**Kick-off: door lever handle on a long backplate**

Our renovation dealers need a decorative lever handle for interior doors in homes. It fits over a mortise lock with a euro profile cylinder, and its long plate hides the marks of the old handle. We plan 20,000 a year of the hand whose grip points right, seen from the room. Each door gets a mirrored handle on the far side, which will be its own project. This set includes whatever passes through the door.

**Fits**
- Doors 38 to 50 mm thick.
- Lock follower for an 8 mm square. It needs up to 35° to draw the latch.
- Cylinder 33 x 17 x 10 mm, its axis 85 mm below the lever's.
- The lock case reaches 60 mm above and 120 mm below the lever axis.
- Only the spindle, cylinder and fixings may enter the door.

**Size**
- The plate covers round-ended marks of 235 x 38 mm, centred midway between the two axes, and stays within 290 x 50 mm.
- The grip projects at most 70 mm from the door and reaches at most 145 mm from its axis. It leaves at least 35 mm between grip and door for the hand.
- At most 0.9 kg with its fixings.

**Use**
- EN 1906 grade 2: 500 N pull on the grip, 50 mm from the axis; 30 Nm through the spindle; at most 1.5 Nm to operate, without the lock; 100,000 cycles.
- The lock's spring only moves the latch. The lever must return by itself, rest within 2° of level and not rattle.
- It stops by itself before 50°. Either end of travel takes 150 N at 100 mm from the axis.

**Look and surroundings**
- Dry rooms, sweaty hands, household cleaners.
- Bright gold colour, which must not change where rings rub the grip.
- The range has a bird theme. The grip should show it, with no sharp points.

## Design

**1. What the brief means in loads**

Three cases size the handle.
- Pull: 500 N at 50 mm from the axis is also a 25 Nm tilt.
- Abuse at the ends of travel: 150 N at 100 mm is 15 Nm on a stop.
- Proof torque: 30 Nm runs through lever and spindle and bypasses the stops.

In daily use the lever only has to come back level. I estimate 0.12 Nm for the grip's weight and 0.13 Nm for friction, so the spring needs over 0.25 Nm at rest.

**2. The lever is held by the plate**

A lever clamped only to its spindle is simpler, but then a 500 N pull hangs on one set screw. Instead the lever gets a 16 mm shank that runs through the plate, with a shoulder in front and a DIN 471 circlip behind. The pull goes into the plate, its screws and the far plate.

The mechanism may not enter the door, so it is stacked inside a 12 mm plate. Measured from the door:
- shank end at 0.5 mm
- circlip from 1.7 to 2.7 mm
- wave washer in the next 0.5 mm
- stop cam from 3.2 to 5.7 mm
- spring well up to 8.5 mm, which leaves 3.5 mm of face

**3. A spiral spring, because depth is scarce**

The spring has eight half turns of 2.5 x 1.3 mm flat wire, at radii from 10 to 15.25 mm, about 317 mm long. Its rate is 206,000 x 2.5 x 1.3³ / 12 / 317 = 297 N mm per radian, or 5.2 N mm per degree. Wound 70° at rest it gives 0.36 Nm, and at 112° it gives 0.58 Nm.

A helical spring of equal stiffness could use 1.75 mm round wire. At 30 mm mean diameter that is 3.4 turns, (3.4 + 1) x 1.75 = 7.7 mm high. The well has 2.8 mm, so the plate would grow by about 5 mm.

The inner tang sits in a slit of the shank. The outer hook holds an oblong post, 11 x 5 mm, on which it can't turn.

**4. Stops at 42°, in a balanced pair**

The latch needs 35°, and 42° leaves a margin for play in the lock. A flat cam turns with the shank, and its two opposite noses meet flat walls in the plate.
- Each nose takes 15,000 / 2 / 21 = 360 N, about 33 MPa on 4.4 x 2.5 mm. A single nose would put 710 N sideways on the bearing.
- Two tabs in 4 mm slots tie the cam to the shank. Each slot flank takes 15,000 / 2 / 6.3 = 1,190 N on 2.95 x 2.5 mm, or 161 MPa. That pressure sets the cam's 2.5 mm thickness.
- The tabs have 0.2 mm of play, but lie against the flanks that the spring loads. The lever therefore rests level, and the play appears only at the lower stop, as about 1.5° more travel.

The slots stand upright, so the circlip groove is unbroken on the grip's side, where an off-centre pull loads it.

**5. A quiet bearing**

Brass on brass would gall, so a flanged acetal bush lines the plate. Its moulded bore is 16.2 mm. Pressing it into the 18 mm seat closes it to about 16.1 mm, which leaves 0.1 mm of running play. The wave washer, squeezed from 1 to 0.5 mm, holds the shoulder on the flange with about 25 N, so there is no loose end float.

The bush is only 5.2 mm long and can't carry a 25 Nm tilt alone. The spindle does, with the far lever as second bearing: 25,000 / (8³ / 6) = 293 MPa in bending.

**6. Spindle and fixings across the door range**

The sockets end 33 mm from each door face, so a 38 mm door leaves 104 mm between their ends. The spindle is 100 mm long. Set midway in a 50 mm door, it has 24.5 mm in each lever. At 30 Nm its torsion is 30,000 / (0.208 x 8³) = 282 MPa. Drawn C45 yields at about 300 MPa in shear, which is too close, so the bar is hardened and tempered to 28 to 32 HRC. I estimate that it then yields at 650 / √3 = 375 MPa in shear. An M5 cup-point grub screw from below presses it against the socket's far flat.

Two M4 x 30 screws, 232 mm apart, thread into 32 mm hex posts in the door. They lie 73.5 mm above and 158.5 mm below the lever axis, clear of the lock case. In a 38 mm door opposing screw ends stay 1.4 mm apart. In a 50 mm door, with the posts midway, each screw has 9.3 mm of thread.

**7. Solid brass where the hand and eye go**

Plated zinc die castings would be lighter, but rings wear through plating to grey metal. Forging brass CW617N is gold all through, but under lacquer it would dull wherever the lacquer wears. Lever and plate therefore get a hard gold PVD coating over thin nickel, which costs more. Where a deep knock goes through both layers, the brass still shows gold.

The grip is a wing: a flat wave that parts into three feathers. Their tips lie 129, 124.5 and 113 mm from the axis, shorter toward the door. Each tip is rounded over its last 4 mm.

The plate is 262 x 44 mm with a 4 mm step. Solid, it would weigh about 1 kg, over the whole allowance. The back is therefore hollow with 2.5 mm webs, and solid only round the pivot, the screws and the cylinder collar. A pressed sheet plate would be lighter still, but would need a second piece for bearing, stops and post.

**8. Making, at 20,000 a year**

- **Lever:** hot forged lying flat, with a parting that follows the wave. The shank is turned, the socket drilled and broached, the grub hole tapped, and slots and slit are sawn. An 8.5 mm pilot runs 8 mm past the socket for broaching chips. Then polished, nickel plated and PVD coated in gold, with the shank capped to keep its fits.
- **Backplate:** hot forged with 3° draft outside and 5° inside, and 1 mm of stock on back and hub. Well, post, stops, bore and cutout are milled. Then polished, nickel plated and PVD coated like the lever, with the bore plugged.
- **Bush:** injection moulded.
- **Spring:** coiled from patented flat wire and phosphated.
- **Cam:** blanked from C45 strip, hardened, tumbled and nickel plated.
- **Spindle:** sawn from drawn square C45 bar, hardened and tempered to 28 to 32 HRC, tumbled and zinc plated.
- **Bought:** circlip, wave washer, grub screw, countersunk screws and hex posts. The brass screws are nickel plated and PVD coated like the plate, because bare heads would dull beside it.

**9. Assembly**

1. Press the bush into the plate from the front and pass the shank through.
2. With the lever raised, press the spring into its well from behind, tang in the slit and hook round the post. Grease it.
3. Turn the lever down to just below level, which winds the spring, and fit the cam with its noses at the rest stops.
4. Add the washer and spring the circlip into its groove.
5. Fit the spindle and tighten the grub screw.
6. Add screws and hex posts. On the door, join the far handle.

**10. Check against the brief**

- **Doors 38 to 50 mm:** met. At 38 mm the spindle has 4 mm to spare and the screw ends 1.4 mm; at 50 mm each screw has 9.3 mm of thread. Below about 37 mm the screws must be cut 2 mm shorter.
- **Follower, 35° of draw:** met, 8 mm square and 42°.
- **Cylinder at 85 mm:** met, with 0.35 mm clearance a side.
- **Lock case, nothing else in the door:** met, with the posts at 73.5 and 158.5 mm against the case's 60 and 120 mm.
- **Plate covers 235 x 38 mm, within 290 x 50 mm:** met, 262 x 44 mm.
- **Projection, reach, hand room:** met, 63.5 mm of 70, 129 mm of 145, and about 39 mm where 35 is needed.
- **Mass:** met, 0.8 kg of the 0.9 kg allowed.
- **Operating torque:** one handle meets the 1.5 Nm by calculation, with 0.58 + 0.13 = 0.71 Nm at full travel. So does the pair, with 1.42 Nm before the grips' weight helps, but the friction is my estimate. Measure it on a fitted pair; if it is over, the spring needs less preload.
- **Return and level:** return is met by calculation, 0.36 Nm at rest against 0.25 Nm for weight and friction. Level is right as drawn, but 2° is only 0.22 mm at the slot flanks, so the tolerances of slots, cam and stops have yet to be worked out.
- **No rattle:** to be tested. Washer and grub screw take up the end float and the spindle's play; the bush keeps 0.1 mm.
- **Stops before 50°:** met, about 43.5° with the tab play.
- **150 N at either end:** to be tested. The slot flanks are the weak spot, at 161 MPa on the rest stop and more on the lower one, where the tabs first touch at an edge. Forged CW617N yields at about that stress, so the shank's prongs beside the slots must be calculated before release. If flanks or prongs give, the shank must be thicker, and the bush, cam and circlip larger with it.
- **30 Nm:** to be tested, spindle and lever socket alike. The spindle's 282 MPa would be right at the shear yield of C45 in its standard temper, about 490 / √3 = 283 MPa. At 28 to 32 HRC I estimate 375 MPa, which leaves a third in hand.
- **500 N pull:** to be tested, and only as a fitted pair. One handle alone would overload the bush's flange and the circlip groove. I doubt the flange from about 200 N as a lasting load. How much of the tilt it still takes in a pair has to be worked out first. If the plate prises on its far edge, the two screws carry 500 x (50 + 22) / 22 = 1,640 N. The upper one takes 158.5 / 232 of that, or 1,120 / 8.78 = 128 MPa.
- **100,000 cycles:** to be tested. The spring's plain bending stress is 580 x 6 / (2.5 x 1.3²) = 824 MPa. Near the hook I estimate up to 1,130 MPa, because the coils are pulled slightly sideways.
- **Gold colour under wear:** to be tested. Under lacquer, brass that rings rub bare would dull in sweaty hands and need polishing. The PVD coating is zirconium nitride of about 2,000 HV. Gold, silver and steel rings have at most about 400 HV, so it is 2,000 / 400 = 5 times as hard. But it is only about a micrometre thick, set stones can scratch it, and the nickel under it is grey. Before release, coated grips must pass a wear test with rings, and one with sweat and household cleaners.
- **Bird theme, no sharp points:** met, a wing with rounded feather tips.

design.py (build123d, millimetres) builds the pieces and their assembly, and ends with product, the parts list, where each made piece names the folder of its shop programs. Its other words: bodies: what moves as one, the first standing still; joins: how the copies of a body hold; joints: a tree, each at 0 in the pose drawn; flexible: thin and springy; stops: copies that meet at the end of a range; springs: their two ends; order: each copy with the way it comes from, and how far; show: about six seconds of the product at work; stands: false if it is held, hung or bolted down; mounted: what a wall, door or bench holds; part_of: the larger machine; yearly: how many are made in a year; spec: the ratings, loads, sizes and flows of such a product.

FILE: design.py
"""Brass lever handle on a long backplate, sprung, for a mortise lock with a euro profile cylinder.

Every piece is drawn about the lever's axis: x to the right, y up, z out from the door's face.
"""
from functools import cache
from math import asin, cos, degrees, dist, pi, radians, sin, sqrt, tanh

from build123d import *


# Backplate
PLATE_L, PLATE_W, PLATE_T = 262, 44, 12
STEP_W, STEP_Z = 4, 7
EDGE_R, CHAMFER = 1, 0.3
CENTRES = 85
PLATE_Y = -CENTRES / 2  # lever and cylinder lie evenly about the plate's middle
CYLINDER_H, CYLINDER_D, CYLINDER_FOOT = 33, 17, 10  # euro profile cylinder, DIN 18252
CYLINDER_PLAY, THROAT_R = 0.35, 2
SCREW_PITCH = 232
SCREWS = [(0, PLATE_Y + side * SCREW_PITCH / 2) for side in (1, -1)]
SCREW_HOLE, SINK_D, SINK_DEPTH = 4.5, 8, 0.5
HUB_D, HUB_Z = 21, PLATE_T + 1  # the narrow ring at the foot of the neck
DRAFT, INNER_DRAFT, STOCK = 3, 5, 1  # of the forgings
WALL, LEDGE_Z = 2.5, 3  # hollow back
COLLAR_Z = 2.5  # back of the collar round the cutout
BOSS_D = 10  # screw bosses
PAD_L, PAD_R = 48, 3  # pad round the pivot
WELL_D, WELL_Y, WELL_Z, HOOK_ROOM = 33, 1.5, 8.5, 4.5  # room for the spring and round the post
LAND_D, LAND_Z = 38, 5.7  # land that the cam runs on
STOP_REACH = 29  # the walls that stop the cam run out of the pad
POST_W, POST_SPAN, POST_Y = 5, 6, 20  # oblong, so that the spring's hook can't turn on it
BORE_D = 18  # seat of the bush

# Bush
FLANGE_D, FLANGE_T = 20.6, 0.8
SLEEVE_L = 4.4  # ends short of the spring's well
BUSH_PLAY, SEAT_GRIP = 0.2, 0.1  # as moulded; pressed into the plate, it leaves the shank 0.1 of play

# Stop cam, wave washer and circlip; noses, tabs and slots bear 150 N at 100 mm on either stop
STROKE = 42  # degrees down from level
CAM_D, CAM_T, CAM_R = 36, 2.5, 1
NOSE_W, NOSE_R = 8, 24
TAB_R, TAB_CORNER = 4.3, 0.5
STAMPED_BORE, TAB_PLAY = 16.3, 0.2
WASHER_D, WASHER_T, WAVES = 21, 0.25, 3
WASHER_FREE, WASHER_H = 1, 0.5  # free and fitted height: 25 N, which keeps the lever's shoulder on the bush
CLIP_T, CLIP_BACK, CLIP_LUG, CLIP_HOLE, CLIP_GAP = 1, 2.2, 3.7, 1.7, 2  # DIN 471, 16 x 1
CAM_Z = LAND_Z - CAM_T
WASHER_Z = CAM_Z - (WASHER_H + WASHER_FREE) / 2
CLIP_Z = CAM_Z - WASHER_H - CLIP_T

# Lever
SHOULDER_Z = HUB_Z + FLANGE_T
SHANK_D, ROOT_R = 16, 0.4
GROOVE_D, GROOVE_W, GROOVE_Z = 15.2, 1.1, CLIP_Z  # for a DIN 471 circlip
SHANK_END = GROOVE_Z - 1.2  # ends inside the plate, 0.5 off the door
SLOT_W, SLOT_Z = 4, LAND_Z + 0.2  # for the cam's tabs; upright, so that the groove is whole where a pull on the grip loads it
SLIT_W, SAW_D = 1.5, 32  # sawn into the floor of the upper slot, for the spring's tang
SOCKET, SOCKET_Z = 8.15, 33  # for an 8 mm square spindle
SLIT_Y, SLIT_Z = (SHANK_D + SOCKET) / 4, WELL_Z + 0.1  # deepest point of the slit
PILOT_D, PILOT_Z, PILOT_POINT = 8.5, 41, 1.5  # chip room under the socket
GRUB_D, GRUB_PITCH, GRUB_L, GRUB_CUP, GRUB_Z = 5, 0.8, 6, 2.5, 19

# The wing's middle surface: its height at the front and at the rear, at even steps of x
WAVE_X, WAVE_Z = (-30, 130), (36, 60)
WAVE = [(11.5, 0), (4.5, 0), (-0.5, 0), (-3.5, 0), (-3.5, -1), (0, -2), (4, -2.5), (6, -2.5), (6, -3.5), (4, -5), (0, -7)]
# The three feathers, as rows of x, z, width and thickness
FRONT_FEATHER = [(-23, 55, 5, 4), (-11, 55.5, 10, 8), (9, 56, 13, 11), (32, 55.5, 15, 13), (56, 55, 17, 13.5),
                 (80, 55.5, 16, 12), (101, 56.5, 13, 9), (118, 57.5, 9, 6.5), (129, 58, 5, 4.5)]
MIDDLE_FEATHER = [(56, 52, 6, 5), (76, 51, 11, 7.5), (97, 50.5, 12, 9), (114, 51, 10, 6.5), (124.5, 51.5, 6, 5)]
REAR_FEATHER = [(0, -4, 22, 22), (0, 9, 21.5, 21.5), (0, 20, 20, 20), (0, 32, 18.5, 18), (4.5, 47.5, 18, 15.5),
                (24, 50, 16, 14), (47, 48, 15, 12.5), (72, 46, 13, 10.5), (96, 44.5, 11, 8.5), (113, 44, 7, 6.5)]
TIP_L, BLEND_R = 4, 2  # a feather rounds off over TIP_L, and is blended into its neighbour

# Spiral spring
WIRE_T, WIRE_W = 1.3, 2.5
COILS, COIL_Y = [10 + 0.75 * k for k in range(8)], 0.75  # radii of eight half turns, and the centre of the first
TANG_L, TANG_R = 3.3, 2.6
PRELOAD = 70  # degrees that the coils are wound at rest, to hold the grip level against its weight and friction
TAIL, TAIL_FREE = 30, 12  # the last degrees before the hook are formed more open, so that the hook grips the post and the coils stay centred
TANG_X = (WIRE_T - SLIT_W) / 2
TANG_LEAN = degrees(asin((TANG_R - TANG_X) / (COILS[0] - TANG_R)))
TANG_TIP = (TANG_X, COIL_Y + (COILS[0] - TANG_R) * cos(radians(TANG_LEAN)) - TANG_L)
BENDS = [(TANG_R, 90 + TANG_LEAN), (COILS[0], 180 - TANG_LEAN), *((r, 180) for r in COILS[1:])]
HOOK_R = POST_Y - (COIL_Y + COILS[1] - COILS[0] + COILS[-1])
HOOK_LEAD = (POST_SPAN + POST_W + WIRE_T) / 2 - HOOK_R  # the straight under the post, which seats the hook on its end
SPRING_Z = (LAND_Z + WELL_Z - WIRE_W) / 2

# Spindle, which runs through the lock's follower into the far lever, for doors of 35 to 55 mm; over 45 mm it is set midway
SPINDLE, SPINDLE_R, SPINDLE_L = 8, 0.5, 100

# Countersunk screw with a cross recess, DIN 965; its end is cut off for a door under 37 mm
SCREW_D, THREAD_PITCH, SCREW_L, HEAD_D, HEAD_H = 4, 0.7, 30, 7.5, 2.2
RECESS_L, RECESS_W, RECESS_DEPTH = 4.4, 1.1, 2.2
SCREW_Z = PLATE_T - SINK_DEPTH - (SINK_D - SCREW_D) / 2 + HEAD_H
HEX_AF, HEX_L = 6, 32  # threaded post in a 7 mm hole of the door; its other end takes the far plate's screw


def cutout(grow):
    """The cylinder's profile, larger by grow all round."""
    with BuildSketch() as profile:
        with Locations((0, -CENTRES)):
            Circle(CYLINDER_D / 2 + grow)
        foot = CYLINDER_H - CYLINDER_D / 2 - CYLINDER_FOOT / 2
        with Locations((0, -CENTRES - foot / 2)):
            SlotCenterToCenter(foot, CYLINDER_FOOT + 2 * grow, rotation=90)
        fillet(profile.vertices().filter_by_position(Axis.Y, -CENTRES - CYLINDER_D / 2, -CENTRES - 1), THROAT_R)
    return profile.sketch


def outline(inset):
    """The plate's round-ended outline, smaller by inset all round."""
    with BuildSketch() as shape:
        with Locations((0, PLATE_Y)):
            SlotOverall(PLATE_L - 2 * inset, PLATE_W - 2 * inset, rotation=90)
    return shape.sketch


def post(grow):
    """The post's outline, larger by grow all round."""
    with BuildSketch() as shape:
        with Locations((0, POST_Y)):
            SlotCenterToCenter(POST_SPAN, POST_W + 2 * grow)
    return shape.sketch


def edges_at(part, *heights):
    return part.edges().filter_by(Plane.XY).filter_by(lambda edge: any(abs(edge.center().Z - z) < 0.01 for z in heights))


@cache
def plate_forging():
    """The backplate as forged: solid round the pivot, with stock on its back and its hub, and in the cutout."""
    floor = PLATE_T - WALL
    with BuildPart() as plate:
        with BuildSketch(Plane.XY.offset(-STOCK)):
            add(outline(0))
        extrude(amount=STEP_Z + STOCK, taper=DRAFT)
        with BuildSketch(Plane.XY.offset(STEP_Z)):
            add(outline(STEP_W))
        extrude(amount=PLATE_T - STEP_Z, taper=DRAFT)
        fillet(edges_at(plate, STEP_Z, PLATE_T), EDGE_R)

        # Hollow back, stepped like the front
        with BuildSketch(Plane.XY.offset(-STOCK)):
            add(outline(WALL))
        extrude(amount=LEDGE_Z + STOCK, taper=INNER_DRAFT, mode=Mode.SUBTRACT)
        with BuildSketch(Plane.XY.offset(LEDGE_Z)) as pockets:
            add(outline(STEP_W + WALL))
            Rectangle(PLATE_W, PAD_L, mode=Mode.SUBTRACT)
            fillet(pockets.vertices().filter_by_position(Axis.Y, -PAD_L, PAD_L), PAD_R)
        extrude(amount=floor - LEDGE_Z, taper=INNER_DRAFT, mode=Mode.SUBTRACT)
        with BuildSketch(Plane.XY.offset(floor)):
            with Locations(SCREWS):
                Circle(BOSS_D / 2)
        extrude(amount=-floor - STOCK, taper=INNER_DRAFT)
        with BuildSketch(Plane.XY.offset(floor)):
            add(cutout(CYLINDER_PLAY + WALL))
        extrude(amount=COLLAR_Z - floor, taper=INNER_DRAFT)
        with BuildSketch(Plane.XY.offset(COLLAR_Z)):
            add(cutout(CYLINDER_PLAY - STOCK))
        extrude(amount=floor - COLLAR_Z, taper=INNER_DRAFT, mode=Mode.SUBTRACT)
        fillet(edges_at(plate, LEDGE_Z, floor), EDGE_R)

        # Hub
        with BuildSketch(Plane.XY.offset(PLATE_T)):
            Circle(HUB_D / 2)
        extrude(amount=HUB_Z + STOCK - PLATE_T, taper=DRAFT)
    return plate.part


def make_backplate():
    with BuildPart() as plate:
        add(plate_forging())
        split(bisect_by=Plane.XY)
        split(bisect_by=Plane.XY.offset(HUB_Z), keep=Keep.BOTTOM)
        with BuildSketch():
            add(cutout(CYLINDER_PLAY))
        extrude(amount=PLATE_T, mode=Mode.SUBTRACT)
        chamfer(edges_at(plate, PLATE_T).filter_by(lambda edge: dist(tuple(edge.center())[:2], (0, -CENTRES)) < CYLINDER_H), CHAMFER)
        with Locations(Plane.XY.offset(HUB_Z)):
            Hole(BORE_D / 2)
        with Locations(Plane.XY.offset(PLATE_T - SINK_DEPTH)), Locations(SCREWS):
            CounterSinkHole(SCREW_HOLE / 2, SINK_D / 2, counter_sink_angle=90)

        # Land for the cam, and the path of its noses, whose four flat walls are the stops
        with BuildSketch():
            Circle(LAND_D / 2)
            Rectangle(2 * NOSE_W, 2 * STOP_REACH)
            for side in (1, -1):
                Rectangle(NOSE_W, 2 * STOP_REACH, rotation=side * STROKE / 2)
        extrude(amount=LAND_Z, mode=Mode.SUBTRACT)

        # Well for the spring, round the post
        with BuildSketch():
            with Locations((0, WELL_Y)):
                Circle(WELL_D / 2)
            add(post(HOOK_ROOM))
            add(post(0), mode=Mode.SUBTRACT)
        extrude(amount=WELL_Z, mode=Mode.SUBTRACT)
    return plate.part


def faired(rows, t):
    """The row at t, from 0 to 1, on the cubic B-spline that the rows control."""
    before, after = ([2 * a - b for a, b in zip(*pair)] for pair in (rows[:2], rows[:-3:-1]))
    k = min(max(int(t * (len(rows) - 1)), 0), len(rows) - 2)
    u = t * (len(rows) - 1) - k
    weights = ((1 - u) ** 3, 3 * u**3 - 6 * u**2 + 4, -3 * u**3 + 3 * u**2 + 3 * u + 1, u**3)
    return [sum(w * v for w, v in zip(weights, column)) / 6 for column in zip(*[before, *rows, after][k:k + 4])]


def wave(x, z):
    """Height of the wing's middle surface, which is level through the neck."""
    front, rear = faired(WAVE, (x - WAVE_X[0]) / (WAVE_X[1] - WAVE_X[0]))
    t = min(max((z - WAVE_Z[0]) / (WAVE_Z[1] - WAVE_Z[0]), 0), 1)
    return rear + (front - rear) * t * t * (3 - 2 * t)


def oval(centre, across, half_thickness, seam):
    """An upright oval that rides on the wave. across is half its width; it closes at the angle seam from the bottom."""
    def at(angle):
        p = centre + across * sin(radians(seam + angle))
        return Vector(p.X, wave(p.X, p.Z) - half_thickness * cos(radians(seam + angle)), p.Z)

    angles = list(range(0, 361, 20))
    return Wire([Edge.make_spline([at(angle) for angle in angles], [at(0.5) - at(-0.5)] * 2, parameters=angles, scale=False)])


def feather(rows, tips, seam, stations=32):
    """A loft of ovals square to the rows' path, closer toward the ends; tips are the rows at which it rounds off."""
    sections = []
    for i in range(stations):
        t = (1 - cos(pi * (i + 0.3) / (stations - 0.4))) / 2
        x, z, width, thickness = faired(rows, t)
        next_x, next_z, *_ = faired(rows, t + 0.001)
        across = Vector(z - next_z, 0, next_x - x).normalized()
        half = sqrt(tanh(min(dist((x, z), rows[tip][:2]) for tip in tips) / TIP_L)) / 2
        sections.append(oval(Vector(x, 0, z), across * half * width, half * thickness, seam))
    return Solid.make_loft(sections)


@cache
def wing():
    """Grip and neck; the neck runs on toward the door, and the shank is cut from it."""
    with BuildPart() as body:
        add(feather(FRONT_FEATHER, tips=[0, -1], seam=50))
        add(feather(MIDDLE_FEATHER, tips=[0, -1], seam=50, stations=20))
        fillet(body.edges(Select.NEW), BLEND_R)
        add(feather(REAR_FEATHER, tips=[-1], seam=-40))
        fillet(body.edges(Select.NEW), BLEND_R)
    return body.part


def make_lever():
    r, outside, start = SHANK_D / 2, REAR_FEATHER[0][2], REAR_FEATHER[0][1]
    with BuildPart() as lever:
        add(wing())

        # Shoulder, shank and circlip groove
        with BuildSketch(Plane.XZ) as turned:
            Polygon((0, start), (outside, start), (outside, SHOULDER_Z + outside - FLANGE_D / 2), (FLANGE_D / 2, SHOULDER_Z),
                    (r, SHOULDER_Z), (r, SHANK_END + CHAMFER), (r - CHAMFER, SHANK_END), (0, SHANK_END), align=None)
            fillet(turned.vertices().sort_by_distance((r, SHOULDER_Z))[0], ROOT_R)
            with Locations((GROOVE_D / 2, GROOVE_Z)):
                Rectangle(r, GROOVE_W, align=Align.MIN)
        revolve(axis=Axis.Z, mode=Mode.SUBTRACT)

        # Pilot hole with its drill point, square socket, slots, slit and the grub screw's thread
        with BuildSketch(Plane.XZ):
            Polygon((0, SHANK_END), (PILOT_D / 2, SHANK_END), (PILOT_D / 2, PILOT_Z), (0, PILOT_Z + PILOT_POINT), align=None)
        revolve(axis=Axis.Z, mode=Mode.SUBTRACT)
        with BuildSketch(Plane.XY.offset(SOCKET_Z)):
            Rectangle(SOCKET, SOCKET)
        extrude(amount=SHANK_END - SOCKET_Z, mode=Mode.SUBTRACT)
        with BuildSketch(Plane.XY.offset(SLOT_Z)):
            Rectangle(SLOT_W, 2 * SHANK_D)
        extrude(amount=SHANK_END - SLOT_Z, mode=Mode.SUBTRACT)
        with BuildSketch(Plane.YZ):
            with Locations((SLIT_Y, SLIT_Z - SAW_D / 2)):
                Circle(SAW_D / 2)
        extrude(amount=SLIT_W / 2, both=True, mode=Mode.SUBTRACT)
        with BuildSketch(Plane.XZ):
            with Locations((0, GRUB_Z)):
                Circle(GRUB_D / 2)
        extrude(amount=outside, mode=Mode.SUBTRACT)
    return lever.part


def make_bush():
    with BuildPart() as bush:
        with BuildSketch():
            Circle(FLANGE_D / 2)
        extrude(amount=FLANGE_T)
        with BuildSketch():
            Circle((BORE_D + SEAT_GRIP) / 2)
        extrude(amount=-SLEEVE_L)
        chamfer(bush.edges().sort_by(Axis.Z)[0], CHAMFER)
        Hole((SHANK_D + BUSH_PLAY) / 2)
        chamfer(edges_at(bush, FLANGE_T).sort_by(SortBy.RADIUS)[0], CHAMFER)
    return bush.part


def make_spring():
    with BuildPart() as spring:
        with BuildLine() as path:
            run = PolarLine(TANG_TIP, TANG_L, 90)
            for radius, angle in BENDS:
                run = JernArc(run @ 1, run % 1, radius, angle)
            run = PolarLine(run @ 1, HOOK_LEAD, 180)
            run = JernArc(run @ 1, run % 1, HOOK_R, -180)
            PolarLine(run @ 1, POST_SPAN, 0)
        with BuildSketch(Plane.XZ.offset(-TANG_TIP[1])):
            with Locations((TANG_X, WIRE_W / 2)):
                Rectangle(WIRE_T, WIRE_W)
        sweep(path=path.wire())
    return spring.part


def make_stop_cam():
    with BuildPart() as cam:
        with BuildSketch() as shape:
            # Two noses meet their stops together, and so put no side load on the shank
            Circle(CAM_D / 2)
            Rectangle(NOSE_W, 2 * NOSE_R, rotation=STROKE / 2)
            fillet(shape.vertices().filter_by(lambda corner: abs(corner.Y) > NOSE_W), CAM_R)

            # Bore, with two tabs for the shank's slots; each lies on the flank that the spring loads, so that the lever rests level
            Circle(STAMPED_BORE / 2, mode=Mode.SUBTRACT)
            with PolarLocations(TAB_R, 2, start_angle=90), Locations((0, -SLOT_W / 2)):
                Rectangle(STAMPED_BORE / 2 - TAB_R, SLOT_W - TAB_PLAY, align=Align.MIN)
            fillet(shape.vertices().sort_by_distance((0, 0))[:4], TAB_CORNER)
        extrude(amount=CAM_T)
    return cam.part


def make_washer():
    """At its free height, so that its crests stand into the cam and the circlip that it presses apart."""
    rise = WASHER_FREE - WASHER_T
    rims = [Edge.make_spline([(d / 2 * cos(a), d / 2 * sin(a), rise * cos(WAVES * a / 2) ** 2) for a in map(radians, range(0, 360, 10))], periodic=True)
            for d in (STAMPED_BORE, WASHER_D)]
    with BuildPart() as washer:
        add(Solid.extrude(Face.make_surface_from_curves(*rims), (0, 0, WASHER_T)))
    return washer.part


def make_circlip():
    r = GROOVE_D / 2
    eyes = [(r + CLIP_HOLE, side * (CLIP_GAP + CLIP_LUG) / 2) for side in (1, -1)]
    with BuildPart() as clip:
        with BuildSketch():
            with Locations((-CLIP_BACK / 4, 0)):
                Circle(r + 3 * CLIP_BACK / 4)
            with Locations((r, 0)):
                RectangleRounded(2 * CLIP_LUG, CLIP_GAP + 2 * CLIP_LUG, CLIP_HOLE)
            Circle(r, mode=Mode.SUBTRACT)
            Rectangle(SHANK_D, CLIP_GAP, align=(Align.MIN, Align.CENTER), mode=Mode.SUBTRACT)
            with Locations(eyes):
                Circle(CLIP_HOLE / 2, mode=Mode.SUBTRACT)
        extrude(amount=CLIP_T)
    return clip.part


def make_spindle():
    with BuildPart() as spindle:
        with BuildSketch():
            RectangleRounded(SPINDLE, SPINDLE, SPINDLE_R)
        extrude(amount=SPINDLE_L)
        chamfer(edges_at(spindle, 0, SPINDLE_L), CHAMFER)
    return spindle.part


def make_grub_screw():
    with BuildPart() as screw:
        with BuildSketch():
            Circle(GRUB_D / 2)
        extrude(amount=-GRUB_L)
        chamfer(screw.edges().sort_by(Axis.Z)[0], (GRUB_D - GRUB_CUP) / 2 - 0.1)
        with Locations((0, 0, -GRUB_L)):
            Cone(GRUB_CUP / 2, 0, 0.3 * GRUB_CUP, align=(Align.CENTER, Align.CENTER, Align.MIN), mode=Mode.SUBTRACT)
        with BuildSketch():
            RegularPolygon(GRUB_D / 4, 6, major_radius=False)
        extrude(amount=-0.4 * GRUB_L, mode=Mode.SUBTRACT)
    return screw.part


def make_screw():
    with BuildPart() as screw:
        with BuildSketch(Plane.XZ):
            Polygon((0, 0), (0, -SCREW_L), (SCREW_D / 2, -SCREW_L), (SCREW_D / 2, -HEAD_H),
                    (HEAD_D / 2, (HEAD_D - SCREW_D) / 2 - HEAD_H), (HEAD_D / 2, 0), align=None)
        revolve(axis=Axis.Z)
        chamfer(edges_at(screw, -SCREW_L), CHAMFER)
        for plane in (Plane.XZ, Plane.YZ):
            with BuildSketch(plane):
                Polygon((-RECESS_L / 2, 0), (-RECESS_W / 2, -RECESS_DEPTH), (RECESS_W / 2, -RECESS_DEPTH), (RECESS_L / 2, 0), align=None)
            extrude(amount=RECESS_W / 2, both=True, mode=Mode.SUBTRACT)
    return screw.part


def make_hex_post():
    with BuildPart() as spacer:
        with BuildSketch():
            RegularPolygon(HEX_AF / 2, 6, major_radius=False)
            Circle(SCREW_D / 2, mode=Mode.SUBTRACT)
        extrude(amount=HEX_L)
    return spacer.part


def thread(male, d, pitch, start, end):
    return [{"male": male, "d": d, "pitch": pitch, "from": [0, 0, start], "to": [0, 0, end]}]


PIVOT_HEIGHT = PLATE_L / 2 - PLATE_Y
DOOR = Pos(0, 0, PIVOT_HEIGHT) * Rot(90, 0, 0)


def on_door(x, y, z):
    return [x, -z, PIVOT_HEIGHT + y]

if __name__ == "__main__":
    screw, hex_post = make_screw(), make_hex_post()
    assembly = Compound(children=[
        DOOR * make_backplate(),  # Backplate-1
        DOOR * Pos(0, 0, HUB_Z) * make_bush(),  # Bush-1
        DOOR * make_lever(),  # Lever-1
        DOOR * Pos(0, 0, SPRING_Z) * make_spring(),  # Spiral spring-1
        DOOR * Pos(0, 0, CAM_Z) * make_stop_cam(),  # Stop cam-1
        DOOR * Pos(0, 0, WASHER_Z) * make_washer(),  # Washer-1
        DOOR * Pos(0, 0, CLIP_Z) * Rot(0, 0, -90) * make_circlip(),  # Circlip-1
        DOOR * Pos(0, (SOCKET - SPINDLE) / 2, SOCKET_Z - SPINDLE_L) * make_spindle(),  # Spindle-1
        DOOR * Pos(0, SOCKET / 2 - SPINDLE - GRUB_L, GRUB_Z) * Rot(90, 0, 0) * make_grub_screw(),  # Grub screw-1
        *[DOOR * Pos(x, y, SCREW_Z) * screw for x, y in SCREWS],  # Screw
        *[DOOR * Pos(x, y, -HEX_L) * hex_post for x, y in SCREWS],  # Hex post
    ])

FRONT, BACK, ABOVE, BELOW = [0, -1, 0], [0, 1, 0], [0, 0, 1], [0, 0, -1]
product = {
    "name": "Brass lever handle on backplate",
    "yearly": 20000,

    "pieces": {
        # Backplate, lever and countersunk screws keep the look of brass under a gold PVD coating
        "Backplate": {"folder": "backplate", "material": "brass CW617N", "finish": "polished brass"},
        "Lever": {"folder": "lever", "material": "brass CW617N", "finish": "polished brass"},
        "Bush": {"folder": "bush", "material": "acetal (POM)", "finish": "black plastic"},
        "Spiral spring": {"folder": "spring", "material": "spring steel", "finish": "blackened steel"},
        "Stop cam": {"folder": "stop_cam", "material": "steel C45", "finish": "nickel"},
        "Spindle": {"folder": "spindle", "material": "steel C45", "finish": "zinc steel"},
        "Circlip": {"bought": "circlip DIN 471 16 x 1", "material": "spring steel", "finish": "blackened steel", "flexible": True},
        "Washer": {"bought": f"wave washer {STAMPED_BORE} x {WASHER_D} x {WASHER_T}, {WAVES} waves, free height {WASHER_FREE}",
                   "material": "spring steel", "finish": "blackened steel", "flexible": True},
        "Grub screw": {"bought": f"cup point set screw ISO 4029 M{GRUB_D}x{GRUB_L}", "material": "steel C45", "finish": "blackened steel",
                       "threads": thread(True, GRUB_D, GRUB_PITCH, 0, -GRUB_L)},
        "Screw": {"bought": f"countersunk screw DIN 965 M{SCREW_D}x{SCREW_L}", "material": "brass", "finish": "brass",
                  "threads": thread(True, SCREW_D, THREAD_PITCH, -SCREW_D, -SCREW_L)},
        "Hex post": {"bought": f"hexagon spacer M{SCREW_D} x {HEX_L}, tapped through", "material": "brass", "finish": "brass",
                     "threads": thread(False, SCREW_D, THREAD_PITCH, HEX_L, 0)},
    },
    "bodies": {
        "plate": ["Backplate-1", "Bush-1", "Screw-1", "Screw-2", "Hex post-1", "Hex post-2"],
        "lever": ["Lever-1", "Stop cam-1", "Washer-1", "Circlip-1", "Spindle-1", "Grub screw-1"],
    },
    "joins": [["Bush-1", "Backplate-1", "press"],
              ["Circlip-1", "Lever-1", "snap"]],  # opened with pliers and let into its groove
    # On the door the spindle ties this lever to the far one, whose bush is the second bearing and takes the tilt
    "joints": [{"name": "press", "type": "hinge", "on": "plate", "moves": "lever", "at": on_door(0, 0, PLATE_T), "axis": BACK, "range": [0, STROKE]}],
    "stops": [{"joint": "press", "at": at, "between": ["Stop cam-1", "Backplate-1"]} for at in (0, STROKE)],
    "springs": [{"copy": "Spiral spring-1",
                 "from": ["lever", on_door(*TANG_TIP, SPRING_Z + WIRE_W / 2)],
                 "to": ["plate", on_door(POST_SPAN - HOOK_LEAD, POST_Y + HOOK_R, SPRING_Z + WIRE_W / 2)]}],
    "order": [
        {"put": ["Backplate-1"]},
        {"put": ["Bush-1"], "from": FRONT, "travel": 10},
        {"put": ["Lever-1"], "from": FRONT, "travel": 20},
        # The spring is pressed into its well with the lever raised, and is wound by levelling the lever for the cam
        {"put": ["Spiral spring-1"], "from": BACK, "travel": 15},
        {"put": ["Stop cam-1"], "from": BACK, "travel": 15},
        {"put": ["Washer-1"], "from": BACK, "travel": 15},
        {"put": ["Circlip-1"], "from": BACK, "travel": 15},
        {"put": ["Spindle-1"], "from": BACK, "travel": 40},
        {"put": ["Grub screw-1"], "from": BELOW, "travel": 15},
        {"put": ["Screw-1", "Screw-2"], "from": FRONT, "travel": 40},
        {"put": ["Hex post-1", "Hex post-2"], "from": BACK, "travel": 20},
    ],
    "show": [
        {"move": {"press": STROKE}, "seconds": 1.5}, {"move": {"press": 0}, "seconds": 1},
        {"move": {"press": STROKE}, "seconds": 1.5}, {"move": {"press": 0}, "seconds": 1},
    ],
    "stands": False,
    "mounted": ["Backplate-1"],
    "part_of": "door",
    "spec": {
        "size": [152, None, PLATE_L],
        "grams": 800,
        "work": [{"drive": "press", "by": "hand", "out": "press", "travel": STROKE, "newtons": 1500}],  # N mm at the spindle
        "loads": [
            {"on": "Lever-1", "newtons": 500, "way": FRONT, "at": on_door(50, 0, 50)},  # short proof pull, EN 1906 grade 2
            {"joint": "press", "newtons": 300},  # at 100 mm, the 30 N m proof torque on the held spindle, EN 1906 grade 2
            {"on": "Lever-1", "newtons": 150, "way": ABOVE, "at": on_door(100, 0, 50)},  # a hand lifts it against the rest stop
        ],
    },
}
